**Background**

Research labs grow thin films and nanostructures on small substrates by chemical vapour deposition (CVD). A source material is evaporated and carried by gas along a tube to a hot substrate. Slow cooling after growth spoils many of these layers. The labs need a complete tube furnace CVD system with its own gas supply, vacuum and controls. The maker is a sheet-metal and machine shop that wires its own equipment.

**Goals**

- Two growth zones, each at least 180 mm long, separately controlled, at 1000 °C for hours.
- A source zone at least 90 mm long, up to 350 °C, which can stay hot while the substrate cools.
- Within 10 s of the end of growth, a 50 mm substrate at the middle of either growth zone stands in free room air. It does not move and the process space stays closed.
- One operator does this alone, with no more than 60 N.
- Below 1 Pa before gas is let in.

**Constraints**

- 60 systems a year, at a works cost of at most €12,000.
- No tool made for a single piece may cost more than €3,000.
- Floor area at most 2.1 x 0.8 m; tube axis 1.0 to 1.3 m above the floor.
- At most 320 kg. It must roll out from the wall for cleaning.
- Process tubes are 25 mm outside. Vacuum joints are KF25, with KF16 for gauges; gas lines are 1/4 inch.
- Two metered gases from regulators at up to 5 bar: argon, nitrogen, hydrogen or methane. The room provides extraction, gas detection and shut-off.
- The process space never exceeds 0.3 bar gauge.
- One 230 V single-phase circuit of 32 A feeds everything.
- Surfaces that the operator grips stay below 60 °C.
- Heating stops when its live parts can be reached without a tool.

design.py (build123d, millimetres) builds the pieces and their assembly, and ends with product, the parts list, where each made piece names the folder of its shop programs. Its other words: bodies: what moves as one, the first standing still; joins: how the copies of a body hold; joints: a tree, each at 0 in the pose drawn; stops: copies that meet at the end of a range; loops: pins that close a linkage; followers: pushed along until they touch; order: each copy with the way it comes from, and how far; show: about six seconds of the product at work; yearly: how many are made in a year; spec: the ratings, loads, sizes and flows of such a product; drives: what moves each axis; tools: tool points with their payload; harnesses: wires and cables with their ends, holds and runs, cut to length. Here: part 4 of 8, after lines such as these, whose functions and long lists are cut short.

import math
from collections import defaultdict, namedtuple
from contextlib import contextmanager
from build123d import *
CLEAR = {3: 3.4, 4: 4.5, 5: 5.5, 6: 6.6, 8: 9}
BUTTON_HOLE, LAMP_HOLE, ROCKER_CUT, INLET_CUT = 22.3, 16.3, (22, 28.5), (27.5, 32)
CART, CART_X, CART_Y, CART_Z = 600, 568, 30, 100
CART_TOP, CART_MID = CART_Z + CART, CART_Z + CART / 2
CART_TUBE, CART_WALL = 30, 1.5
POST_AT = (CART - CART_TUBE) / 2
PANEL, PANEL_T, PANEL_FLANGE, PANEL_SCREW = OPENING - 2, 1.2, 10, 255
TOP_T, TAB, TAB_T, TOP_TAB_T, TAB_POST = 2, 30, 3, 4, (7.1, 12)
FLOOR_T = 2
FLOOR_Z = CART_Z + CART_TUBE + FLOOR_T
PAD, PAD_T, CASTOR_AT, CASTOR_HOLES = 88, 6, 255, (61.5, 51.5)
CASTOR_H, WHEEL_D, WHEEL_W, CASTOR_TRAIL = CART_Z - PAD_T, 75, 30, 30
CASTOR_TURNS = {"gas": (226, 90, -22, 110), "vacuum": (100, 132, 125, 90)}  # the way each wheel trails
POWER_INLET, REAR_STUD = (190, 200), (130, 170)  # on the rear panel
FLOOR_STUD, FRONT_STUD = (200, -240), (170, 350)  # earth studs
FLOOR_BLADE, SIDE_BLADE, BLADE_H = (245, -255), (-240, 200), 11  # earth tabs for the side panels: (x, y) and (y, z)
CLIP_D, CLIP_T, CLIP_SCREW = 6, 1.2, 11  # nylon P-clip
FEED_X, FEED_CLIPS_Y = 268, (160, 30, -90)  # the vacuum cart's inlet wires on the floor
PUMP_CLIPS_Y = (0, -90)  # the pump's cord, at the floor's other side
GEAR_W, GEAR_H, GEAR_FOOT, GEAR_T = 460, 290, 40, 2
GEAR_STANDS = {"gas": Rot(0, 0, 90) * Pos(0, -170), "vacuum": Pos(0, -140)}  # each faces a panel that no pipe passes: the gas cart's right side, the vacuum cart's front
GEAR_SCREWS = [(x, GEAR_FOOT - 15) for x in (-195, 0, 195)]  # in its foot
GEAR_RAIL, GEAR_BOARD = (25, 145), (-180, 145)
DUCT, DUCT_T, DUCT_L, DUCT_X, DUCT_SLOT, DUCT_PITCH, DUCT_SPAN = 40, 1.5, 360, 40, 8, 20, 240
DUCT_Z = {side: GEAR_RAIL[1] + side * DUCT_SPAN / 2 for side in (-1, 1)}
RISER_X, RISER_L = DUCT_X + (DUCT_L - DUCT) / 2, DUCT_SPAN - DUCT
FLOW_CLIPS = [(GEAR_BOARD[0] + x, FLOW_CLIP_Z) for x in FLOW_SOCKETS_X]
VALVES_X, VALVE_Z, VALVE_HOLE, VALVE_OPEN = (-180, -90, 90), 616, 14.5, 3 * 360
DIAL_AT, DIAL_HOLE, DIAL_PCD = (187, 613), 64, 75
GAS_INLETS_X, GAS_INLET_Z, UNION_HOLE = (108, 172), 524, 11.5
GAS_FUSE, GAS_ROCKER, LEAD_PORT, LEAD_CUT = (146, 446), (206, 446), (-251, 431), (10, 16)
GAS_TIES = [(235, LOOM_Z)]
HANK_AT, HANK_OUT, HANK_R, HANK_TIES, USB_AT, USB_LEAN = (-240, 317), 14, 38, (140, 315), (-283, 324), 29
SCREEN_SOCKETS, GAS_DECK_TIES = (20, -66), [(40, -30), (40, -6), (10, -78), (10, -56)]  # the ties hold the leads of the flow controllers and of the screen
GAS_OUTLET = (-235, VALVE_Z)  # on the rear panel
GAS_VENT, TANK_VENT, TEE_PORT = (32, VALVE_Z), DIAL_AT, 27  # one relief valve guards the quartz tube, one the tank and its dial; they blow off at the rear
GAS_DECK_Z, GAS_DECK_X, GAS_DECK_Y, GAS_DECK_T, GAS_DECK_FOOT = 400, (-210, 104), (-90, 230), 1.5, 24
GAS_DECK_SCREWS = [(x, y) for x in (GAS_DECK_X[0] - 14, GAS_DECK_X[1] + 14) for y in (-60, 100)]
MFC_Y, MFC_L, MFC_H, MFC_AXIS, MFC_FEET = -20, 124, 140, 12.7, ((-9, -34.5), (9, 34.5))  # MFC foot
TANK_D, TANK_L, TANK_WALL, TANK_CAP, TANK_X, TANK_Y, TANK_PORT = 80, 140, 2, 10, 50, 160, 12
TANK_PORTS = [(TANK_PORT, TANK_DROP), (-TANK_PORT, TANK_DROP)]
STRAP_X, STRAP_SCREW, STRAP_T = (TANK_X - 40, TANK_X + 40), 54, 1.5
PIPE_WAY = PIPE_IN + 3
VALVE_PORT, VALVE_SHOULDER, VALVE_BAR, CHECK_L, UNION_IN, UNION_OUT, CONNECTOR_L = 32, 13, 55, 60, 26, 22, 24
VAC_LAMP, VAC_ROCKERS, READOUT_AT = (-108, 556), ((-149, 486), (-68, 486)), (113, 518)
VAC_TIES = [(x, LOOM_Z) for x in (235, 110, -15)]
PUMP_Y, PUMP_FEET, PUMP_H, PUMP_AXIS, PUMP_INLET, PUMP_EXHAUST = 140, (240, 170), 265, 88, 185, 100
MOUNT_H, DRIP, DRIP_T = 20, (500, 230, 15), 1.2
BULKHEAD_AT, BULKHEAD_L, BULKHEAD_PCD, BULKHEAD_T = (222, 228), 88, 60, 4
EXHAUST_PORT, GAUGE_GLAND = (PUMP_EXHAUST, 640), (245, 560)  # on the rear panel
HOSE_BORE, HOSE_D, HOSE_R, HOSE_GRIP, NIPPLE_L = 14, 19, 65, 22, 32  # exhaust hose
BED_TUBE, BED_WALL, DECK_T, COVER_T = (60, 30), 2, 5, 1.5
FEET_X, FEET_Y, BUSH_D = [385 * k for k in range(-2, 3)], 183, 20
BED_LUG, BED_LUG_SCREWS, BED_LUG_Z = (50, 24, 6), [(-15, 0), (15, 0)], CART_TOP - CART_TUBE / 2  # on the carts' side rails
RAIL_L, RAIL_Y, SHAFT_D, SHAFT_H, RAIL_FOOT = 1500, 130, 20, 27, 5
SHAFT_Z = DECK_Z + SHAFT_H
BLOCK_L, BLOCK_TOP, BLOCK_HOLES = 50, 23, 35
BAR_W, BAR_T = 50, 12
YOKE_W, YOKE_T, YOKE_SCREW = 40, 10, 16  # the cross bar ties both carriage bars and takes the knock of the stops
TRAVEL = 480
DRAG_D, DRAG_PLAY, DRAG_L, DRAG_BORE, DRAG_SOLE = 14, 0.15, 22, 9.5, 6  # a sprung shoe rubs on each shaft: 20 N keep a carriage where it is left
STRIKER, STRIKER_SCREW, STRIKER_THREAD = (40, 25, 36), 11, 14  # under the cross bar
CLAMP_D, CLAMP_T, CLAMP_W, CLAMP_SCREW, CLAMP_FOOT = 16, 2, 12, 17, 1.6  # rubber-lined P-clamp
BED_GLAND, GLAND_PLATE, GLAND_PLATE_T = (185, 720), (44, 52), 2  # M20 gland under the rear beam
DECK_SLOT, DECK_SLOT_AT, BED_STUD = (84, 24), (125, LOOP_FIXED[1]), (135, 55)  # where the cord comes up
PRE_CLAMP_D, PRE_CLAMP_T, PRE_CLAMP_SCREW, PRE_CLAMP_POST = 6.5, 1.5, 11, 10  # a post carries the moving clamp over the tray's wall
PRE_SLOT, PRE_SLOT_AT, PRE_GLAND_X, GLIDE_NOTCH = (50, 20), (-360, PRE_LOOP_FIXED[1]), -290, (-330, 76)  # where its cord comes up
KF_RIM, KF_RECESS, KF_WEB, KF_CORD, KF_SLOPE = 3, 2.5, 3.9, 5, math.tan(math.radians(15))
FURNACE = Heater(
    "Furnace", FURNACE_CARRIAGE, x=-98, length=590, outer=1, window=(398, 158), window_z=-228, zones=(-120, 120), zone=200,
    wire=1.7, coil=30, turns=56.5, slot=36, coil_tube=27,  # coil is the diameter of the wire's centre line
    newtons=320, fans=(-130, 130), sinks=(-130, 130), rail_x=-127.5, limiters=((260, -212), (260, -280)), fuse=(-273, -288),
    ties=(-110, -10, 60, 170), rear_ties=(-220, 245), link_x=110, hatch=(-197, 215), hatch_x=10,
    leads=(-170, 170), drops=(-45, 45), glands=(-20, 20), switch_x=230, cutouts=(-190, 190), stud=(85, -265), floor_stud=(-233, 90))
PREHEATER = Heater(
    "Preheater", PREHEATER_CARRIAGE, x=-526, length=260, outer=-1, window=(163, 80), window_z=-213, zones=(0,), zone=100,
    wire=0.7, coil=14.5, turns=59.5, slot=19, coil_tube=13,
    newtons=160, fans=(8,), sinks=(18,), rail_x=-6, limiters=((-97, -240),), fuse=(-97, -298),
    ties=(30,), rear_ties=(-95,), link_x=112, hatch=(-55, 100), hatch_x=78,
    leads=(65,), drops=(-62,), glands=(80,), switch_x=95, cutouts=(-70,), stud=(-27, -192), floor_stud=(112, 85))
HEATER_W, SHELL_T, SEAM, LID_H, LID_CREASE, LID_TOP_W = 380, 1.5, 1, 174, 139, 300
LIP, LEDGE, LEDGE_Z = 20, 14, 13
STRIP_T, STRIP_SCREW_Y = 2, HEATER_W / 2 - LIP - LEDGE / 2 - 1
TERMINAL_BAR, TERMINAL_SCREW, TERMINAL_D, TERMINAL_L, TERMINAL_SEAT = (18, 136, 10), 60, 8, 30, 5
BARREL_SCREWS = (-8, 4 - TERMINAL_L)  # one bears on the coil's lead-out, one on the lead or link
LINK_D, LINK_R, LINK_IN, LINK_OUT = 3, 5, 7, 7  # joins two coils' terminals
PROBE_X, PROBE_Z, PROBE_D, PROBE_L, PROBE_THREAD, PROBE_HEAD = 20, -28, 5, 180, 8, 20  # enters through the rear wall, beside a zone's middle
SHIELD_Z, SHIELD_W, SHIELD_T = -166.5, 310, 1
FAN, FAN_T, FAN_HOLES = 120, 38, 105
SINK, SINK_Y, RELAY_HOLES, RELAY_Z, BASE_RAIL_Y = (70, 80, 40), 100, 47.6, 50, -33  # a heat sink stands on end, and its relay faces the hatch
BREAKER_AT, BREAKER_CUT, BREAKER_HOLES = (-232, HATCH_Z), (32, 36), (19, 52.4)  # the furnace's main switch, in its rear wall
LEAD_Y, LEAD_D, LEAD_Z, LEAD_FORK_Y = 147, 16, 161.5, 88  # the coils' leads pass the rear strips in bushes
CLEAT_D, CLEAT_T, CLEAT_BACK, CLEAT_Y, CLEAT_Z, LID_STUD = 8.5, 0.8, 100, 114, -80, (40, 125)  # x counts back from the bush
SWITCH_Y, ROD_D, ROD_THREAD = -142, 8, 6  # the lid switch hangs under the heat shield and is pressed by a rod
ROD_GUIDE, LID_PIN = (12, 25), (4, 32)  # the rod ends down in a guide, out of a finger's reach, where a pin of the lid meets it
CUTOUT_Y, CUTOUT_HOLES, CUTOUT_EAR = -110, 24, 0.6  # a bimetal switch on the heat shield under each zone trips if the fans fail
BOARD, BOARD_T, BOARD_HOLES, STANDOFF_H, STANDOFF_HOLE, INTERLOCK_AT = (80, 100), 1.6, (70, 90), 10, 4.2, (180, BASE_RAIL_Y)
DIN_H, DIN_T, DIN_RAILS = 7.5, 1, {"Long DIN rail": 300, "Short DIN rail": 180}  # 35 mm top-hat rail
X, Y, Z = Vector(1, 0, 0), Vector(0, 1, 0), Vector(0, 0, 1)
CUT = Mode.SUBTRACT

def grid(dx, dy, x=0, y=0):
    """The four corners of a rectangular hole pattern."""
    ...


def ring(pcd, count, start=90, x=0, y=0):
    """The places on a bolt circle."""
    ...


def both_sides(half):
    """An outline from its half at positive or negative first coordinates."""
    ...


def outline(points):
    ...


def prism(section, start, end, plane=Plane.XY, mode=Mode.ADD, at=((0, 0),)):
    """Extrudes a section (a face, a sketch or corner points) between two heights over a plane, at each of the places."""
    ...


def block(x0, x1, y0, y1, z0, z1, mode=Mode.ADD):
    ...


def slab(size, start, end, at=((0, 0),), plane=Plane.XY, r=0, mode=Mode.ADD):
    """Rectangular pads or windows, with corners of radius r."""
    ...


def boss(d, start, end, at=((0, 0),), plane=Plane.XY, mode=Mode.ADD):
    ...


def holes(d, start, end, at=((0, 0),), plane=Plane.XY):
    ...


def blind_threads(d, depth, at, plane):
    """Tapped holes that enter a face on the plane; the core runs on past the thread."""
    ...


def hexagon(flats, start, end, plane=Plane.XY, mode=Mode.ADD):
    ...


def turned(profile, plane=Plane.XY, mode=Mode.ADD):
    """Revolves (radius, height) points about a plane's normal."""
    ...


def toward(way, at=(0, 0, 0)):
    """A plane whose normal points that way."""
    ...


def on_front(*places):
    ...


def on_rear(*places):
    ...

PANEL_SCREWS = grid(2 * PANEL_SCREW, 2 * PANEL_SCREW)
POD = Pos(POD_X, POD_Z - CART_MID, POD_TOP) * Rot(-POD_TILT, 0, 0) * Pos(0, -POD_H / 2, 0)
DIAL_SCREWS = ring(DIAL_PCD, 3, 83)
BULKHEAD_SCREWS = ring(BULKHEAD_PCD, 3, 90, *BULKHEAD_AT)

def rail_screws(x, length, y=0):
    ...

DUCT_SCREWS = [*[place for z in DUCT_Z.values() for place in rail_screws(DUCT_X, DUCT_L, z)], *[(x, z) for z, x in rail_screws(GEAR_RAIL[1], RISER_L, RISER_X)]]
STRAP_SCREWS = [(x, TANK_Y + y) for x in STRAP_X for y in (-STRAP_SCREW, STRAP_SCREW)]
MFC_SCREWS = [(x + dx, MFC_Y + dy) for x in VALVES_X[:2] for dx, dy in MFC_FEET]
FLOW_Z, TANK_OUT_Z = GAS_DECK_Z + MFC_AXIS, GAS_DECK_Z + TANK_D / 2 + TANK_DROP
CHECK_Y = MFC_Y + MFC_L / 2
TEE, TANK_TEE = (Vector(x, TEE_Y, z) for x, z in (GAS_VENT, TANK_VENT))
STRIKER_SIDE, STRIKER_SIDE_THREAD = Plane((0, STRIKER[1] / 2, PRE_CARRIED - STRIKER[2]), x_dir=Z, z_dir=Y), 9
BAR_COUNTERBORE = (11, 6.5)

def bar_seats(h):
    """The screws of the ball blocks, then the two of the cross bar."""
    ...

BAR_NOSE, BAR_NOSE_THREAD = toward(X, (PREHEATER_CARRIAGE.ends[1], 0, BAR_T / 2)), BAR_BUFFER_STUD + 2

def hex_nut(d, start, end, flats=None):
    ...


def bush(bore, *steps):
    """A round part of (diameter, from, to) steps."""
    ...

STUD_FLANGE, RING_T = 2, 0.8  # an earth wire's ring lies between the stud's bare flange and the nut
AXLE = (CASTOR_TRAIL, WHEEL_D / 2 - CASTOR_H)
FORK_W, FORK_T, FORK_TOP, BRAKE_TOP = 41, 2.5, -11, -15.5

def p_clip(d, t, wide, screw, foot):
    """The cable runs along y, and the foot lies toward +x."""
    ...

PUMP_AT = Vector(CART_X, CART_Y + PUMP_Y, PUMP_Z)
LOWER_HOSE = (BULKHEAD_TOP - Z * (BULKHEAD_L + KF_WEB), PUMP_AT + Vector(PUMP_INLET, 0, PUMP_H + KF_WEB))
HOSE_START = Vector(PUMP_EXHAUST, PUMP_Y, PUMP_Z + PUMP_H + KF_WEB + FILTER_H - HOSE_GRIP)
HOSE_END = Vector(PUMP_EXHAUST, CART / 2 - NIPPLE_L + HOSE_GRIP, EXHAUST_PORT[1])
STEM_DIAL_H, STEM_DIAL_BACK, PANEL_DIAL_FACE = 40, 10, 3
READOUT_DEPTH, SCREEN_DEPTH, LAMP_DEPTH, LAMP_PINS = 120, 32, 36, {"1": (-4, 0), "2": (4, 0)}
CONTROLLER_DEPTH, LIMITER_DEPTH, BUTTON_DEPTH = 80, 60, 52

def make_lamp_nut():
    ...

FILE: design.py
def make_lit_button_nut():
    return make_lamp_nut()


BUTTON_TRAVEL = 4


def make_button_body():  # also the selector's
    with BuildPart() as body:
        turned([(0, -BUTTON_DEPTH), (11, -BUTTON_DEPTH), (11, 0), (14.75, 0), (14.75, 9), (13.5, 11), (12.1, 11), (12.1, 2), (4.05, 2), (4.05, -10),
                (7, -10), (7, -13 - BUTTON_TRAVEL), (0, -13 - BUTTON_TRAVEL)])
    return body.part


def button_plunger(top):
    turned([(0, -13), (6.9, -13), (6.9, -10), (4, -10), (4, 2 + BUTTON_TRAVEL), (12, 2 + BUTTON_TRAVEL), (12, top - 1), (11, top), (0, top)])


def make_button_cap():
    with BuildPart() as cap:
        button_plunger(13)
    return cap.part


def make_selector_knob():
    with BuildPart() as knob:
        button_plunger(13)
        slab((27, 7), 13, 25, r=2.5)
        boss(13.8, -13 - BUTTON_TRAVEL + 0.1, -13)
    return knob.part


def make_button_nut():
    return bush(22, (29, -6, 0))


ROCKER_TURN, ROCKER_PIVOT = 16, 1
ROCKER_TABS, ROCKER_DEPTH, FUSE_DEPTH = grid(11, 10, 0, 5), 26, 36
INLET_TABS, INLET_DEPTH = {"N": (-9, 0), "PE": (0, 7), "L": (9, 0)}, 32


def snap_wedges(half, sheet, wide):
    """Springy barbs at the upper and lower side of a unit that snaps into a cut-out."""
    for side in (-1, 1):
        prism([(side * (half - 0.5), -sheet), (side * (half + 0.5), -sheet), (side * (half - 0.5), -11)], -wide / 2, wide / 2, Plane.YZ)


def make_rocker_housing():
    w, h = ROCKER_CUT
    with BuildPart() as housing:
        slab((25, 31), 0, 2.2, r=1)
        slab((w - 0.3, h - 0.3), -17, 0)
        snap_wedges(h / 2, SHELL_T, 9)
        slab((w - 3, h - 3), -6, 3, mode=CUT)
        holes(1.3, -w / 2 + 0.6, w / 2 - 0.6, [(0, ROCKER_PIVOT)], Plane.YZ)
        slab((6.3, 0.8), -ROCKER_DEPTH, -17, ROCKER_TABS)
    return housing.part


def make_rocker():
    half = ROCKER_CUT[0] / 2
    with BuildPart() as rocker:
        prism(Pos(0, ROCKER_PIVOT) * Rot(0, 0, -ROCKER_TURN / 2) * outline([(-11.8, -3), (11.8, -3), (11.8, 4), (0, 2.5), (-11.8, 4)]), -half + 1.6, half - 1.6, Plane.YZ)
        boss(1.2, -half + 0.7, half - 0.7, [(0, ROCKER_PIVOT)], Plane.YZ)
    return rocker.part


def make_power_inlet():  # IEC 60320 C14 with a fuse drawer
    w, h = INLET_CUT
    with BuildPart() as inlet:
        slab((31, 36), 0, 3, r=2)
        slab((w - 0.3, h - 0.3), -22, 0)
        snap_wedges(h / 2, PANEL_T, 10)
        prism(both_sides([(12.2, -3), (12.2, 8), (7, 13.3)]), -14, 3, mode=CUT)
        slab((2, 4), -14, 0, [(-7, 3), (0, 7), (7, 3)])
        slab((22, 7), 2.5, 3, [(0, -10.2)], mode=CUT)
        slab((0.8, 6.3), -INLET_DEPTH, -22, INLET_TABS.values())
    return inlet.part


def make_panel_fuse():
    with BuildPart() as holder:
        turned([(0, -FUSE_DEPTH), (6, -FUSE_DEPTH), (6, 0), (8, 0), (8, 3), (6, 3), (6, 9), (0, 9)])
        slab((9, 1.5), 7, 9, mode=CUT)
    return holder.part


def make_panel_fuse_nut():
    return hex_nut(12, -PANEL_T - 3, -PANEL_T, 15)


ZONE_FUSE_DEPTH, ZONE_FUSE_TABS, FUSE_TABS = 48, {"1": (0, -5), "2": (0, 5)}, {"1": (0, -3.5), "2": (0, 3.5)}


def make_zone_fuse():
    with BuildPart() as holder:
        turned([(0, -ZONE_FUSE_DEPTH), (11, -ZONE_FUSE_DEPTH), (11, 0), (14, 0), (14, 4), (11, 4), (11, 17), (10, 18), (0, 18)])
        holes(3, 6, 18, ring(23.5, 12))  # flutes of the cap
    return holder.part


def make_zone_fuse_nut():
    return hex_nut(22, -SHELL_T - 5, -SHELL_T, 27)


BREAKER_DEPTH, TOGGLE_W, TOGGLE_PIVOT, TOGGLE_TURN = 48, 26, -4, 40


def make_breaker():
    with BuildPart() as case:
        slab((38, 63), -BREAKER_DEPTH, -SHELL_T, r=1)
        slab([size - 0.4 for size in BREAKER_CUT], -SHELL_T, 2, r=1)
        slab((TOGGLE_W + 0.4, 20), TOGGLE_PIVOT - 10, 2, mode=CUT)
        holes(3.1, -TOGGLE_W / 2 - 3, TOGGLE_W / 2 + 3, [(0, TOGGLE_PIVOT)], Plane.YZ)
        holes(3, -8, 0, grid(*BREAKER_HOLES))
    return case.part


def make_breaker_toggle():  # drawn on
    with BuildPart() as toggle:
        boss(19, -TOGGLE_W / 2, TOGGLE_W / 2, [(0, TOGGLE_PIVOT)], Plane.YZ)
        boss(3, -TOGGLE_W / 2 - 2.9, TOGGLE_W / 2 + 2.9, [(0, TOGGLE_PIVOT)], Plane.YZ)
        prism(Pos(0, TOGGLE_PIVOT) * Rot(0, 0, TOGGLE_TURN / 2) * outline(both_sides([(4, 0), (2.5, 22)])), -TOGGLE_W / 2, TOGGLE_W / 2, Plane.YZ)
    return toggle.part


def cable_gland(thread, flats, bore):
    with BuildPart() as gland:
        turned([(0, -9), (thread / 2, -9), (thread / 2, flats - 3), (bore / 2 + 1.5, flats + 2), (0, flats + 2)])
        hexagon(flats, 0, 4)
        hexagon(flats, 7, flats - 3)
        holes(bore, -9, flats + 2)
    return gland.part


def make_supply_gland():
    return cable_gland(20, 24, 11.8)


def make_preheater_gland():
    return cable_gland(20, 24, 6.3)


def make_supply_gland_nut():
    return hex_nut(20, -GLAND_PLATE_T - 5, -GLAND_PLATE_T, 24)


def make_gauge_gland():
    return cable_gland(12, 15, 4.6)


def make_gauge_gland_nut():
    return hex_nut(12, -PANEL_T - 4, -PANEL_T, 16)


def slot_lining(slot, under):
    with BuildPart() as lining:
        for grown, start, end, mode in ((0, -DECK_T, 0, Mode.ADD), (5, 0, 2, Mode.ADD), (2 * under, -DECK_T - 2, -DECK_T, Mode.ADD), (-5, -DECK_T - 2, 2, CUT)):
            with BuildSketch() as section:
                SlotOverall(*[size + grown for size in slot])
            prism(section.sketch, start, end, mode=mode)
    return lining.part


def make_deck_grommet():
    return slot_lining(DECK_SLOT, 2.5)


def make_small_deck_grommet():  # is pushed in from above, and a bead keeps it
    return slot_lining(PRE_SLOT, 0.8)


def make_lead_bush():
    with BuildPart() as piece:
        boss(LEAD_D - 0.2, -4, 0)
        boss(LEAD_D + 5, 0, 2)
        holes(LEAD_D - 4, -4, 2)
        fillet(piece.edges().filter_by(GeomType.CIRCLE).group_by(SortBy.RADIUS)[0], 1.5)
    return piece.part


def make_blind_bush():  # shuts the rear strip's spare hole
    return bush(0, (LEAD_D - 0.2, -4, 0), (LEAD_D + 5, 0, 2))


def rail_unit(wide, high, deep, nose, shoulder):
    """A unit for the 35 top-hat rail: the rail runs along x, with its face on z = 0."""
    with BuildPart() as unit:
        prism(both_sides([(17, -DIN_T), (17, -2), (18.5, -5), (high / 2, -5), (high / 2, shoulder), (nose / 2, shoulder), (nose / 2, deep)]), -wide / 2, wide / 2, Plane.YZ)
        block(-wide, wide, -17.55, 17.55, -DIN_T, 0, CUT)
    return unit.part


RAIL_UNITS = {  # width, height, depth, height of the front, depth of the shoulders
    "Contactor": (45, 85, 97, 51, 68), "Terminal": (6.2, 65, 42, 50, 34),
    "Heater contactor": (45, 85, 97, 51, 68), "Distribution block": (28, 68, 50, 50, 44), "Motor breaker": (45, 89, 78, 45, 55), "Rail end stop": (9.5, 50, 30, 30, 20),
    "Earth terminal": (6.2, 65, 42, 50, 34), "Power supply": (40, 125, 100, 110, 87), "Logic controller": (90, 100, 70, 60, 55), "Analogue module": (45, 100, 70, 60, 55),
    "Control fuse": (17.6, 80, 60, 45, 40),
}


DUCT_BEAD = [(DUCT / 2 - DUCT_T, DUCT), (DUCT / 2 - DUCT_T, DUCT - 2), (DUCT / 2 - DUCT_T - 0.6, DUCT - 4)]  # the lid snaps over it


def duct_slots(length):
    return [DUCT_PITCH * (k + 0.5) - length / 2 for k in range(length // DUCT_PITCH)]


def wiring_duct(length, branches=()):  # the fingers are broken out where another duct branches off
    half, neck = DUCT / 2, DUCT / 2 - DUCT_T
    with BuildPart() as duct:
        prism(both_sides([(neck, DUCT_T), (neck, DUCT - 8), (neck - 2, DUCT - 6), (neck - 2, DUCT), *DUCT_BEAD, (half, DUCT - 7), (half, 0)]), -length / 2, length / 2, Plane.YZ)
        slab((DUCT_SLOT, DUCT), 6, DUCT, [(x, 0) for x in duct_slots(length)], mode=CUT)
        for x in branches:
            slab((DUCT, half), DUCT_T + 1, DUCT, [(x, half)], mode=CUT)
        holes(CLEAR[4], 0, DUCT_T, rail_screws(0, length))
    return duct.part


def duct_lid(length):
    with BuildPart() as lid:
        prism(both_sides([*DUCT_BEAD, (DUCT / 2, DUCT - 4), (DUCT / 2, DUCT + DUCT_T)]), -length / 2, length / 2, Plane.YZ)
    return lid.part


def make_wiring_duct():
    return wiring_duct(DUCT_L, [side * (RISER_X - DUCT_X) for side in (-1, 1)])


def make_wiring_duct_lid():
    return duct_lid(DUCT_L)


def make_riser_duct():
    return wiring_duct(RISER_L)


def make_riser_duct_lid():
    return duct_lid(RISER_L)


CLIP_AXIS = CLIP_D / 2 + CLIP_T


def make_cable_clip():
    return p_clip(CLIP_D, CLIP_T, 10, CLIP_SCREW, 2 * CLIP_T)


TIE_MOUNT_H = 5


def make_tie_mount():  # the tie passes under the bridge; the bundle lies along x
    with BuildPart() as mount:
        slab((19, 19), 0, 1.8, r=2)
        slab((9, 4), 1.8, TIE_MOUNT_H)
        slab((5, 4), 1.8, TIE_MOUNT_H - 1.4, mode=CUT)
    return mount.part


RELAY_PINS, RELAY_SEAT = dict(zip("1423", grid(28, 44))), 17  # load and drive screws


def make_solid_state_relay():
    with BuildPart() as relay:
        slab((45, 60), 0, 23, r=2)
        slab((11, 24), 3, 23, [(0, -30), (0, 30)], r=4, mode=CUT)
        holes(CLEAR[4], 0, 3, [(0, -RELAY_HOLES / 2), (0, RELAY_HOLES / 2)])
        slab((11, 14), RELAY_SEAT, 23, grid(28, 46), mode=CUT)
        boss(4, RELAY_SEAT, 21, RELAY_PINS.values())
        boss(7, RELAY_SEAT + 2 * RING_T, 21, RELAY_PINS.values())
    return relay.part


def make_fan_frame():
    with BuildPart() as frame:
        slab((FAN, FAN), 0, 6, r=6)
        slab((FAN, FAN), FAN_T - 6, FAN_T, r=6)
        boss(FAN - 1, 0, FAN_T)
        holes(FAN - 5, 0, FAN_T)
        for size in ((FAN - 3, 5), (5, FAN - 3)):
            slab(size, 0, 4)
        turned([(0, 0), (28, 0), (28, 4), (4, 4), (4, 20), (8, 20), (8, 24), (0, 24)])
        holes(4, 0, FAN_T, grid(FAN_HOLES, FAN_HOLES))
    return frame.part


def make_fan_rotor():
    with BuildPart() as rotor:
        with PolarLocations(40, 5):
            with Locations(Pos(0, 0, 21) * Rot(40, 0, 0)):
                Box(40, 40, 1.5)
        boss(FAN - 8, 5, FAN_T, mode=Mode.INTERSECT)
        boss(56, 4.5, FAN_T - 1)
        turned([(0, 4), (4.05, 4), (4.05, 19.9), (8.1, 19.9), (8.1, 24.1), (0, 24.1)], mode=CUT)
    return rotor.part


STRIP_Z = LEDGE_Z - STRIP_T
SWITCH_TRAVEL, SWITCH_TIP, SWITCH_DEPTH, SWITCH_TABS = 4, 12, 48, {"1": (0, -5), "2": (0, 5)}
SWITCH_OVERRUN, SWITCH_NECK = 3, (-7, 8)  # two nuts on the neck set the switch's height by 3 either way
ROD_L = STRIP_Z - LID_PIN[1] - SHIELD_Z - SWITCH_TIP


def make_lid_switch():  # the heat shield's upper face is z = 0
    low, high = SWITCH_NECK
    with BuildPart() as switch:
        turned([(0, -40), (10, -40), (10, low), (6, low), (6, high), (3.05, high), (3.05, -6), (5, -6), (5, -16), (0, -16)])
        slab((6.3, 0.8), -SWITCH_DEPTH, -40, SWITCH_TABS.values())
    return switch.part


def make_lid_switch_plunger():  # drawn pressed
    return bush(0, (3, 0, SWITCH_TIP + ROD_THREAD - 1), (6, -6 - SWITCH_TRAVEL, SWITCH_TIP), (9.8, -9 - SWITCH_TRAVEL, -6 - SWITCH_TRAVEL))


def make_switch_rod():
    with BuildPart() as rod:
        boss(ROD_D, 0, ROD_L)
        chamfer(rod.edges().sort_by(Axis.Z)[-1], 1)
        blind_threads(3, ROD_THREAD, [(0, 0)], toward(-Z))
    return rod.part


def make_rod_guide():
    return bush(CLEAR[ROD_D], (ROD_GUIDE[0], 0, ROD_GUIDE[1]))


def make_lid_pin():
    return bush(0, (LID_PIN[0], 0, LID_PIN[1]), (LID_PIN[0] + 1.5, 0, 0.8))


def make_lid_switch_nut():
    return hex_nut(12, 0, 3, 17)


CUTOUT_DEPTH, CUTOUT_TABS = 22, {"1": (-6, 0), "2": (6, 0)}


def make_thermal_cut_out():  # its cap lies on z = 0
    with BuildPart() as switch:
        slab((17, CUTOUT_HOLES + 8), -CUTOUT_EAR, 0, r=6)
        turned([(0, -16), (1.5, -16), (1.5, -12), (8, -12), (8, 0), (0, 0)])  # body and reset button
        slab((0.8, 6.3), -CUTOUT_DEPTH, -12, CUTOUT_TABS.values())
        holes(CLEAR[3], -CUTOUT_EAR, 0, [(0, -CUTOUT_HOLES / 2), (0, CUTOUT_HOLES / 2)])
    return switch.part


def make_thermocouple():  # the shoulder lies on z = 0, the tip stands under the tube; the head is an M12 socket
    with BuildPart() as probe:
        turned([(0, -PROBE_HEAD), (6, -PROBE_HEAD), (6, 0), (PROBE_THREAD / 2, 0), (PROBE_THREAD / 2, PROBE_THREAD), (PROBE_D / 2, PROBE_THREAD),
                (PROBE_D / 2, PROBE_L - 1.5), (1, PROBE_L), (0, PROBE_L)])
        hexagon(14, -6, 0)
    return probe.part


def make_coil_terminal():  # a barrel with two clamping screws: the coil's lead-out goes in above, the lead or link below
    with BuildPart() as barrel:
        boss(TERMINAL_D, -TERMINAL_L, 0)
        holes(4, 0, TERMINAL_D, [(0, z) for z in BARREL_SCREWS], Plane.YZ)
        holes(LINK_D, -TERMINAL_L, 0)
    return barrel.part


def make_terminal_screw():  # ISO 4026 M4x4
    with BuildPart() as screw:
        turned([(0, -4), (1.5, -4), (2, -3.5), (2, 0), (0, 0)])
        hexagon(2, -1.5, 0, mode=CUT)
    return screw.part


CLEAT_AXIS = CLEAT_D / 2 + CLEAT_T


def make_lead_cleat():  # its tab is spot-welded down, and the leads run along y
    with BuildPart() as cleat:
        boss(2 * CLEAT_AXIS, -4, 4, [(0, CLEAT_AXIS)], Plane.XZ)
        block(0, 16, -4, 4, 0, CLEAT_T)
        holes(CLEAT_D, -4, 4, [(0, CLEAT_AXIS)], Plane.XZ)
    return cleat.part


def make_lead_grip():
    w, h = LEAD_CUT
    with BuildPart() as grip:
        slab((w + 1, h + 1), 0, 1, r=1)
        slab((w - 0.2, h - 0.2), -12, 0)
        snap_wedges(h / 2, PANEL_T, 6)
        holes(4, -12, 1)
    return grip.part


def make_hank_tie():
    return bush(11, (13, -1.25, 1.25))


def make_usb_plug():  # the cable enters at z = 0
    with BuildPart() as plug:
        turned([(0, 0), (3, 0), (5, 16), (0, 16)])
        prism(both_sides([(5, 14), (10, 26), (10, 46)]), -5.5, 5.5, Plane.XZ)
        slab((12.5, 5.1), 36, 46, mode=CUT)  # USB-A socket
    return plug.part


# Fitting. Each copy is placed at its step of the order, on the body that carries it.

PLACES, BODIES = defaultdict(list), defaultdict(list, frame=[])
JOINS, JOINTS, STOPS, LOOPS, FOLLOWERS, DRIVES = [], [], [], [], [], []
STEPS, RIDING = [[]], ["frame"]
TAGS = {}  # the copies that the wiring names, by their job
OVER = Rot(180, 0, 0)


def xyz(vector):
    return [round(value, 4) + 0 for value in Vector(vector)]


def normal(place):
    return Plane(place).z_dir


def seat(at, way):
    return toward(way, at).location


def on(frame, places, z=0):
    return [frame * Pos(u, v, z) for u, v in places]


def under(frame, places, z=0):
    return [place * OVER for place in on(frame, places, z)]


def copies(piece, places, body=None):
    names = []
    for place in places if isinstance(places, list) else [places]:
        PLACES[piece].append(place)
        names.append(f"{piece}-{len(PLACES[piece])}")
    BODIES[body or RIDING[-1]] += names
    return names


def copy_of(name):
    """A copy is named by its job or its number."""
    return TAGS.get(name, name)


def place_of(name):
    piece, count = copy_of(name).rsplit("-", 1)
    return PLACES[piece][int(count) - 1]


def step(names, way, travel=60):
    """The copies come from that way, or along a list of moves."""
    STEPS[-1].append({"put": names, **({"path": [xyz(move) for move in way]} if isinstance(way, list) else {"from": xyz(way), "travel": travel})})


def put(piece, places, way=None, travel=60, to=None, by=None):
    """Fits copies, each along its own z unless a way is given, and joins them to another copy."""
    places = places if isinstance(places, list) else [places]
    names = copies(piece, places)
    if way is not None:
        step(names, way, travel)
    else:
        ways = [tuple(xyz(normal(place))) for place in places]
        for own in dict.fromkeys(ways):
            step([name for name, other in zip(names, ways) if other == own], own, travel)
    if to:
        join(names, to, by)
    return names


def unit(place, *pieces, way=None, travel=60):
    """Fits the parts of a bought unit in one step; a part that moves is (piece, body)."""
    names = [copies(piece, place)[0] if isinstance(piece, str) else copies(piece[0], place, piece[1])[0] for piece in pieces]
    step(names, normal(place) if way is None else way, travel)
    return names


def join(names, others, kind):
    """Joins each copy to the one other, or to the others in turn."""
    JOINS.extend([name, others[k * len(others) // len(names)], kind] for k, name in enumerate(names))


def joint(name, kind, place, axis, span=None, base=None, **words):
    JOINTS.append({"name": name, "type": kind, "on": base or RIDING[-1], "moves": name, "at": xyz(place.position), "axis": xyz(axis), **({"range": span} if span else {}), **words})


def stop(name, at, first, second):
    STOPS.append({"joint": name, "at": at, "between": [first, second]})


@contextmanager
def group(name, way, travel=60):
    STEPS.append([])
    yield
    steps = STEPS.pop()
    STEPS[-1].append({"group": name, "steps": steps})
    step(["@" + name], way, travel)


@contextmanager
def riding(body):
    RIDING.append(body)
    yield
    RIDING.pop()


def fit_ring(size, place, way):
    unit(place, f"KF{size} ring", f"KF{size} seal", way=way, travel=6)


def fit_clamp(size, place, flanges, away=()):
    for half in (place, place * OVER):
        join(put(f"KF{size} clamp half", half, [Plane(half).y_dir * 28, *away]) * 2, flanges, "clamp")
    put(f"KF{size} clamp bolt", place, Plane(place).x_dir, 12)


def fit_dial(name, place, *more, way=None):
    case, _, pointer, *_ = unit(place, *[f"{name} {part}" for part in ("case", "face", "pointer", "gasket", "glass", *more)], way=way)
    join([pointer], [case], "press")  # it sits on the spindle of the gauge's movement, and turns with it
    return [case]


def fit_lamp(name, panel, at, sheet):
    body, lens = tag(name, unit(panel * Pos(*at), "Lamp body", "Lamp lens"))
    join([lens], [body], "press")
    put("Lamp nut", on(panel, [at], -sheet), -normal(panel), 45)


def fit_rocker(name, place, panel):
    housing, rocker = tag(name, unit(place, "Rocker housing", ("Rocker", name)))
    join([housing], panel, "snap")
    joint(name, "hinge", place * Pos(0, 0, ROCKER_PIVOT), Plane(place).x_dir, [0, ROCKER_TURN], holds_by=[rocker, housing])


def fit_instrument(piece, place, shift=0, depth=CONTROLLER_DEPTH, away=()):
    case, pane = copies(piece, place), copies(f"{piece} display", place * Pos(shift, 0))
    step(case + pane, normal(place), 140)
    join(pane, case, "glue")
    put(f"{piece} clamp", place, [normal(place) * -(depth + 5), *away] if away else -normal(place), depth + 5, case, "press")  # the frame is pushed on and held by its ratchet
    return case


def tag(name, names):
    TAGS[name] = names[0]
    return names


def number(name, names):
    """Tags the copies in turn: name 1, name 2 and so on."""
    TAGS.update({f"{name} {k}": copy for k, copy in enumerate(names, 1)})
    return names


def fit_rail(name, piece, place, units):
    """A top-hat rail with its units, {job: piece}, snapped on in a row between two end stops."""
    rail = put(piece, place)
    put("Pan screw M4x6", on(place, rail_screws(0, DIN_RAILS[piece]), DIN_T))
    row = {"first stop": "Rail end stop", **units, "last stop": "Rail end stop"}
    x = -sum(RAIL_UNITS[kind][0] for kind in row.values()) / 2
    for job, kind in row.items():
        wide = RAIL_UNITS[kind][0]
        tag(f"{name} {job}", put(kind, place * Pos(x + wide / 2, 0, DIN_H), to=rail, by="snap"))
        x += wide


def fit_earth_stud(name, place, sheet, way=None):
    tag(name, put("Earth stud", place, way, 15, sheet, "weld"))


def fit_earth_nut(name, off, *away):
    """The nut comes by the moves away, to stand that far off its stud."""
    put("Flange nut", place_of(name) * Pos(0, 0, STUD_FLANGE + RING_T), [normal(place_of(name)) * off, *away])


def fit_clips(name, places, way=None):
    number(f"{name} clip", put("Cable clip", places, way, 12))
    put("Pan screw M4x8", [place * Pos(CLIP_SCREW, 0, 2 * CLIP_T) for place in places], way, 12)


def fit_cord_clamp(name, place):
    tag(name, put("Cord clamp", place))
    put("Pan screw M4x6", place * Pos(CLAMP_SCREW, 0, CLAMP_FOOT))


def fit_preheater_clamp(name, place):
    tag(name, put("Preheater cord clamp", place))
    put("Pan screw M4x8", place * Pos(PRE_CLAMP_SCREW, 0, CLAMP_FOOT))


def fit_tie_mounts(name, places, sheet, way=None):
    number(f"{name} tie", put("Tie mount", places, way, 12, sheet, "glue"))


def fit_gland(name, place, h):
    piece = "Supply gland" if h is FURNACE else "Preheater gland"
    tag(name, put(piece, place))
    put(f"{piece} nut", place, -normal(place), 30)


def fit_board(piece, place, plate, sheet):
    put("Standoff", on(place, grid(*BOARD_HOLES), -sheet), to=plate, by="press")
    put(piece, place * Pos(0, 0, STANDOFF_H - sheet))
    put("Pan screw M3x6", on(place, grid(*BOARD_HOLES), STANDOFF_H - sheet + BOARD_T))


def cart_faces(cart):
    """Front, right, rear, left and top."""
    return [*[cart * Rot(0, 0, 90 * k) * seat((0, -CART / 2, CART_MID), -Y) for k in range(4)], cart * Pos(0, 0, CART_TOP)]


def face_corners(face, z):
    return [face * Rot(0, 0, 90 * turn) * Pos(PANEL_SCREW, PANEL_SCREW, z) for turn in range(4)]


def fit_castor(name, place, turn, braked):  # the bolts go in with threadlocker
    swivel, wheel = f"{name} swivel", f"{name} wheel"
    fork = place * Rot(0, 0, turn)
    axle = fork * Pos(AXLE[0], 0, AXLE[1]) * Rot(90, 0, 0)
    parts = copies("Castor plate", place) + copies("Castor brake fork" if braked else "Castor fork", fork, swivel)
    step(parts + copies("Castor hub", axle, wheel) + copies("Castor tyre", axle, wheel), -Z)
    for hole in grid(*CASTOR_HOLES):
        put("Castor bolt", under(place, [hole], -FORK_T), [Z * -8.3, Vector(hole).normalized() * 12])
    joint(swivel, "hinge", place, Z)
    joint(wheel, "hinge", axle, normal(axle), base=swivel)


def fit_cart_frame(name, cart):
    corners = grid(2 * POST_AT, 2 * POST_AT)
    sides = [cart * Rot(0, 0, 90 * k) * Pos(0, -POST_AT) for k in range(4)]
    with group(f"{name} cart frame", Z):
        posts = put("Cart post", [cart * Pos(x, y, CART_Z) * Rot(0, 0, 180 * (x > 0)) for x, y in corners])  # each vents into a rail
        low = [put("Cart rail", side * Pos(0, 0, CART_Z + CART_TUBE / 2), -Z)[0] for side in sides]
        floor = put("Cart floor", cart * Pos(0, 0, FLOOR_Z - FLOOR_T), Z, CART)
        join(low, floor, "weld")
        fit_earth_stud(f"{name} frame stud", cart * Pos(*FLOOR_STUD, FLOOR_Z), floor)
        number(f"{name} floor tab", put("Earth tab", on(cart, [(side * FLOOR_BLADE[0], FLOOR_BLADE[1]) for side in (-1, 1)], FLOOR_Z), to=floor, by="weld"))
        high = [put("Cart rail", side * Pos(0, 0, CART_TOP - CART_TUBE / 2))[0] for side in sides]
        for ends in ((0, 2, 3, 1), (2, 3, 1, 0)):
            join(low + high, [posts[k] for k in ends * 2], "weld")
        bearers = put("Cart rail", on(cart, [(0, side * FEET_Y - CART_Y) for side in (-1, 1)], CART_TOP - TOP_T - CART_TUBE / 2), to=[high[1]], by="weld")
        join(bearers, [high[3]], "weld")
        for side in (-1, 1):  # the outer lugs take the bed's brackets; the inner ones keep all frames alike
            put("Bed lug", [cart * seat((side * CART / 2, y - CART_Y, BED_LUG_Z), X * side) for y in (-FEET_Y, FEET_Y)], to=[high[2 - side]], by="weld")
        put("Post cap", on(cart, corners, CART_TOP - TOP_T), to=posts, by="weld")
        put("Castor pad", on(cart, grid(2 * CASTOR_AT, 2 * CASTOR_AT), CASTOR_H), -Z, to=posts, by="weld")
        *walls, top = cart_faces(cart)
        put("Top tab", face_corners(top, -TOP_T), to=[high[2], high[0]], by="weld")
        for k, face in enumerate(walls):
            tabs = put("Panel tab", face_corners(face, TAB_T - TAB_POST[1] - PANEL_T), to=[high[k], low[k]], by="weld")
            put("Panel standoff", face_corners(face, -TAB_POST[1] - PANEL_T), to=tabs, by="press")
    for k, (place, turn) in enumerate(zip(on(cart, grid(2 * CASTOR_AT, 2 * CASTOR_AT), CASTOR_H), CASTOR_TURNS[name])):
        fit_castor(f"{name} castor {k + 1}", place, turn, braked=k % 2 == 0)


def fit_gear_plate(name, cart, units, board=None):
    stand = cart * GEAR_STANDS[name]
    face = stand * seat(Z * FLOOR_Z, -Y)
    mains = {"N": "Terminal", "L": "Terminal", "PE 1": "Earth terminal", "PE 2": "Earth terminal"}
    with group(f"{name} switchgear", [Z * 15, normal(face) * 300]):
        plate = tag(f"{name} plate", put("Gear plate", face))
        fit_rail(name, "Long DIN rail", face * Pos(*GEAR_RAIL), units | mains)
        tag(f"{name} lower duct", put("Wiring duct", face * Pos(DUCT_X, DUCT_Z[-1])))
        tag(f"{name} upper duct", put("Wiring duct", face * Pos(DUCT_X, DUCT_Z[1]) * Rot(0, 0, 180)))
        tag(f"{name} riser", put("Riser duct", face * Pos(RISER_X, GEAR_RAIL[1]) * Rot(0, 0, 90)))
        put("Pan screw M4x6", on(face, DUCT_SCREWS, DUCT_T))
        if board:
            fit_board(board, face * Pos(*GEAR_BOARD), plate, GEAR_T)
            fit_clips("flow", on(face, FLOW_CLIPS))
    put("Pan screw M4x6", on(stand, GEAR_SCREWS, FLOOR_Z + GEAR_T), [Z * 12, normal(face) * -20, Plane(face).x_dir * -CART])


def close_cart(name, cart):
    """Once the wires are in: earth nuts, the ducts' lids and the side panels."""
    front, right, rear, left, top = cart_faces(cart)
    for sheet in ("frame", "front", "rear"):
        fit_earth_nut(f"{name} {sheet} stud", 42, X * 250)
    for duct, lid in (("lower duct", "Wiring duct lid"), ("upper duct", "Wiring duct lid"), ("riser", "Riser duct lid")):
        put(lid, place_of(f"{name} {duct}"), travel=8, to=[TAGS[f"{name} {duct}"]], by="snap")
    for k, (side, face) in enumerate(((-1, left), (1, right)), 1):
        with group(f"{name} side {k}", X * side):
            panel = put("Side panel", face)
            tag(f"{name} side tab {k}", put("Earth tab", behind(face, on_front((side * SIDE_BLADE[0], SIDE_BLADE[1]))), to=panel, by="weld"))
    for face in (front, right, rear, left):
        put("Pan screw M4x10", on(face, PANEL_SCREWS))
    put("Serrated screw M4x8", on(top, PANEL_SCREWS))  # the teeth cut through the paint and earth the top


def behind(panel, places):
    return under(panel, places, -PANEL_T)


def fit_rear_panel(name, rear):
    panel = put(f"{name.title()} rear panel", rear)
    fit_earth_stud(f"{name} rear stud", behind(rear, on_rear(REAR_STUD)), panel)
    tag(f"{name} inlet", put("Power inlet", on(rear, on_rear(POWER_INLET)), to=panel, by="snap"))


HANK = seat((HANK_AT[0] - CART_X, CART_Y - CART / 2 - HANK_OUT, HANK_AT[1]), -Y)

def fit_gas_cart():
    cart = Pos(-CART_X, CART_Y)
    front, _, rear, _, top = cart_faces(cart)
    deck = cart * Pos(0, 0, GAS_DECK_Z)
    tank = deck * Pos(TANK_X, TANK_Y, TANK_D / 2)
    ends = [tank * seat(X * (side * TANK_L / 2), X * side) for side in (-1, 1)]
    names = ["gas 1 valve", "gas 2 valve", "outlet valve"]
    valves = [place * Rot(0, 0, turn) for place, turn in zip(on(front, on_front(*[(x, VALVE_Z) for x in VALVES_X]), -PANEL_T - VALVE_SHOULDER), (0, 0, 180))]
    stems = [place * Rot(0, 0, -54) for place in valves]
    unions = on(front, on_front(*[(x, GAS_INLET_Z) for x in GAS_INLETS_X])) + on(rear, on_rear(GAS_OUTLET, GAS_VENT, TANK_VENT))

    def fit_valve(k, pipe):
        body, stem = copies("Panel valve body", valves[k]) + copies("Panel valve stem", stems[k], names[k])
        step([body, stem], -Y, PIPE_WAY)
        joint(names[k], "screw", valves[k], -Y, [0, VALVE_OPEN], pitch=0.75, holds_by=[stem, body])
        join(pipe, [body], "crimp")
        return [body]

    fit_cart_frame("gas", cart)
    with group("gas train", -Y, 700):  # every crimp of the gas system is a double ferrule, which its nut swages on the pipe and which can be undone
        shell = put("Tank shell", tank * seat((0, 0, 0), X))
        put("Tank strap", on(deck, [(x, TANK_Y) for x in STRAP_X]), Z, 85, shell, "weld")
        caps = put("Tank cap", ends, to=shell, by="weld")
        ports = put("Weld connector", [place for end in ends for place in on(end, TANK_PORTS)], to=caps, by="weld")
        for k, which in enumerate(("First", "Second")):
            meter = deck * Pos(VALVES_X[k], MFC_Y)
            pipe = put(f"{which} mix pipe", cart, -X, PIPE_WAY, [ports[k]], "crimp")
            check = put("Check valve", cart * seat((VALVES_X[k], CHECK_Y, FLOW_Z), Y), -Y, PIPE_WAY, pipe, "crimp")
            body = unit(meter, "Flow controller block", "Flow controller case", way=-Y, travel=PIPE_WAY)[:1]
            join(check, body, "crimp")
            valve = fit_valve(k, put("Feed pipe", cart * Pos(VALVES_X[k], 0), -Y, PIPE_WAY, body, "crimp"))
            put("Bulkhead union", unions[k], -Y, PIPE_WAY, put(f"{which} inlet pipe", cart, X, PIPE_WAY, valve, "crimp"), "crimp")
        valve = fit_valve(2, put("Outlet pipe", cart, [X * PIPE_WAY, Z * 300], to=[ports[2]], by="crimp"))
        riser = put("Riser pipe", cart, [X * PIPE_WAY, Z * 300], to=[ports[3]], by="crimp")
        tank_tee = put("Union tee", cart * Pos(TANK_TEE) * Rot(0, -90, 0), Z, PIPE_WAY, riser, "crimp")
        dial_pipe = put("Dial pipe", cart, -Y, PIPE_WAY, tank_tee, "crimp")
        tee = put("Union tee", cart * Pos(TEE), Y, PIPE_WAY, put("Delivery pipe", cart, -X, PIPE_WAY, valve, "crimp"), "crimp")
        relief = put("Relief valve", cart * seat(TEE + Y * TEE_PORT, Y), Y, PIPE_WAY, tee, "crimp")
        put("Bulkhead union", unions[2], Y, PIPE_WAY, put("Branch pipe", cart, -X, PIPE_WAY, tee, "crimp"), "crimp")
        put("Bulkhead union", unions[3], Y, PIPE_WAY, put("Vent pipe", cart, Y, PIPE_WAY, relief, "crimp"), "crimp")
        relief = put("Tank relief valve", cart * seat(TANK_TEE + Y * TEE_PORT, Y), Y, PIPE_WAY, tank_tee, "crimp")
        put("Bulkhead union", unions[4], Y, PIPE_WAY, put("Vent pipe", cart * Pos(TANK_TEE - TEE), Y, PIPE_WAY, relief, "crimp"), "crimp")
        put("Gas deck", cart * Pos(0, 0, FLOOR_Z), -Z)
        put("Pan screw M4x6", under(deck, MFC_SCREWS, -GAS_DECK_T))
        put("Tapping screw 3.5x9.5", on(deck, STRAP_SCREWS, STRAP_T), travel=20)
        fit_tie_mounts("gas deck", on(deck, GAS_DECK_TIES), ["Gas deck-1"])
    put("Pan screw M4x6", on(cart, GAS_DECK_SCREWS, FLOOR_Z + GAS_DECK_T), travel=20)
    fit_gear_plate("gas", cart, {"PLC": "Logic controller", "module": "Analogue module", "spacer": "Rail end stop", "0V": "Terminal", "24V": "Terminal", "fuse": "Control fuse", "supply": "Power supply"}, "Interface board")
    with group("gas front", -Y):
        panel = put("Gas front panel", front)
        put("Screen pod", front * POD, -Y, to=panel, by="weld")
        fit_earth_stud("gas front stud", behind(front, on_front(FRONT_STUD)), panel)
        fit_instrument("Touch screen", front * POD)
        fit_tie_mounts("gas front", behind(front, on_front(*GAS_TIES)), panel)
        put("Panel fuse", on(front, on_front(GAS_FUSE)))
        put("Panel fuse nut", on(front, on_front(GAS_FUSE)), Y)
    fit_rocker("gas mains switch", on(front, on_front(GAS_ROCKER))[0], panel)
    put("Lead grip", on(front, on_front(LEAD_PORT)), to=panel, by="snap")
    with group("gas rear", Y):
        fit_rear_panel("gas", rear)
    put("Panel valve nut", valves)
    for name, place in zip(names, stems):
        with riding(name):
            put("Panel valve bar", place, to=BODIES[name][:1], by="press")  # a set screw holds it on the stem's flat
    put("Union lock nut", unions)
    put("Union cap nut", unions)
    dial = on(front, on_front(DIAL_AT), PANEL_DIAL_FACE)[0]
    join(dial_pipe, fit_dial("Panel dial", dial), "crimp")
    put("Tapping screw 2.9x9.5", on(dial, DIAL_SCREWS))
    put("Hank tie", [HANK * Rot(0, 0, angle) * seat(X * HANK_R, Y) for angle in HANK_TIES], -Y)
    put("USB plug", on(front, on_front(USB_AT), HANK_OUT + 9)[0] * Rot(0, 0, -USB_LEAN) * Rot(90, 0, 0), -Y)
    put("Gas top panel", top)
    close_cart("gas", cart)


def fit_vacuum_cart():
    cart = Pos(CART_X, CART_Y)
    front, _, rear, _, top = cart_faces(cart)
    pump, feet = Pos(PUMP_AT), grid(*PUMP_FEET)
    fit_cart_frame("vacuum", cart)
    put("Drip tray", cart * Pos(0, PUMP_Y, FLOOR_Z) * OVER, [Z * 50, Y * 350])
    put("Pump mount", on(pump, feet, -MOUNT_H))
    put("Flange nut M8", under(cart * Pos(0, PUMP_Y), feet, FLOOR_Z - FLOOR_T), travel=25)
    case, rotor = unit(pump, "Vacuum pump", ("Vacuum pump rotor", "pump"), way=[Z * 40, Y * 350])
    joint("pump", "hinge", pump * Pos(0, 0, PUMP_AXIS), X)
    DRIVES.append({"joint": "pump", "by": [case, rotor], "rated": 2.4, "peak": 5, "speed": 8640})
    put("Flange nut M8", on(pump, feet, 8), travel=20)
    exhaust = pump * Pos(PUMP_EXHAUST, 0, PUMP_H + KF_WEB / 2) * Rot(0, 0, 180)
    fit_ring(25, exhaust, Z)
    with group("exhaust", [Z * 6, Y * 300]):
        tail = put("Exhaust hose", cart)
        put("Hose clip", [cart * seat(HOSE_START + Z * HOSE_GRIP / 2, -Z), cart * seat(HOSE_END - Y * HOSE_GRIP / 2, Y)], to=tail, by="clamp")
        can = put("Mist filter", exhaust * Pos(0, 0, KF_WEB / 2), -Z, to=tail, by="press")  # the hose is pushed over a nozzle at each end, and its clips hold it
    fit_clamp(25, exhaust, [case] + can)
    upper, lower = Pos(LOWER_HOSE[0] + Z * KF_WEB / 2) * Rot(0, 0, 270), Pos(LOWER_HOSE[1] - Z * KF_WEB / 2)
    fit_ring(25, lower, Z)
    hose = put("Lower vacuum hose", Pos(LOWER_HOSE[0]), Z, 10)
    fit_clamp(25, lower, hose + [case])
    fit_ring(25, upper, Z)
    with group("vacuum top", Z):
        sheet = put("Vacuum top panel", top)
        put("Clinch nut M4", under(top, BULKHEAD_SCREWS, -TOP_T), to=sheet, by="press")
    with group("bulkhead", Z, 70):
        bulkhead = put("Vacuum bulkhead", top * Pos(*BULKHEAD_AT))
        put("Bulkhead plate", top * Pos(*BULKHEAD_AT), to=bulkhead, by="weld")
    put("Pan screw M4x10", on(top, BULKHEAD_SCREWS, BULKHEAD_T))
    fit_clamp(25, upper, hose + bulkhead, [Y * -150, X * -100, Y * -CART])
    fit_gear_plate("vacuum", cart, {"contactor": "Contactor", "breaker": "Motor breaker", "pump PE": "Earth terminal", "control L": "Terminal", "control N": "Terminal", "fuse": "Control fuse"})
    fit_clips("feed", [cart * Pos(FEED_X, y, FLOOR_Z) * Rot(0, 0, 180) for y in FEED_CLIPS_Y], [Z * 30, X * 80])
    fit_clips("pump", on(cart, [(-FEED_X, y) for y in PUMP_CLIPS_Y], FLOOR_Z), [Z * 30, X * -80])
    with group("vacuum front", -Y, 150):
        panel = put("Vacuum front panel", front)
        fit_earth_stud("vacuum front stud", behind(front, on_front(FRONT_STUD)), panel)
        fit_tie_mounts("vacuum front", behind(front, on_front(*VAC_TIES)), panel)
        fit_instrument("Vacuum readout", on(front, on_front(READOUT_AT))[0], 10, READOUT_DEPTH)
        fit_lamp("pump lamp", front, on_front(VAC_LAMP)[0], PANEL_T)
    for name, place in zip(("pump switch", "readout switch"), on(front, on_front(*VAC_ROCKERS))):
        fit_rocker(name, place, panel)
    with group("vacuum rear", Y):
        fit_rear_panel("vacuum", rear)
        for piece, at in (("Exhaust nipple", EXHAUST_PORT), ("Gauge gland", GAUGE_GLAND)):
            tag(piece.lower(), put(piece, on(rear, on_rear(at))))
            put(f"{piece} nut", on(rear, on_rear(at)), -Y)
    join(tail, [TAGS["exhaust nipple"]], "press")
    close_cart("vacuum", cart)


def fit_carriage(h, **words):
    body, seats, sunk = h.carriage.body, bar_seats(h), BAR_T - BAR_COUNTERBORE[1]
    bars, yoke = on(Pos(0, 0, SHAFT_Z + BLOCK_TOP), [(0, -RAIL_Y), (0, RAIL_Y)]), Pos(h.carriage.yoke, 0, SHAFT_Z + BLOCK_TOP)
    drags = [Pos(h.carriage.drag, y, SHAFT_Z + SHAFT_D / 2) for y in (-RAIL_Y, RAIL_Y)]
    with riding(body):
        with group(f"{body} frame", Z):  # its screws go in with threadlocker
            put("Cross bar", yoke)
            put("Striker", yoke * Pos(0, h.carriage.striker_y, -YOKE_T), -Z)
            put("Socket screw M6x20", on(yoke, [(side * STRIKER_SCREW, h.carriage.striker_y) for side in (-1, 1)]))
            if h is PREHEATER:
                side = place_of("Striker-2") * STRIKER_SIDE.location
                put("Clamp post", side * Pos(PRE_CLAMP_SCREW, 0))
                fit_preheater_clamp("preheater moving clamp", side * Pos(0, 0, PRE_CLAMP_POST))
            put(h.carriage.bar, bars)
            put("Socket screw M6x16", [place for bar in bars for place in on(bar, seats[-2:], sunk)])
            if h is PREHEATER:
                put("Carriage buffer", [bar * BAR_NOSE.location for bar in bars])
        put("Socket screw M6x16", [place for bar in bars for place in on(bar, seats[:-2], sunk)])
        shoes = put("Drag shoe", drags)
        put("Drag spring", [place * Pos(0, 0, DRAG_SOLE) for place in drags])
    joint(body, "slide", Pos(h.x, RAIL_Y, SHAFT_Z), X, [0, TRAVEL], holds_by=[shoes[0], "Rail shaft-1"], **words)
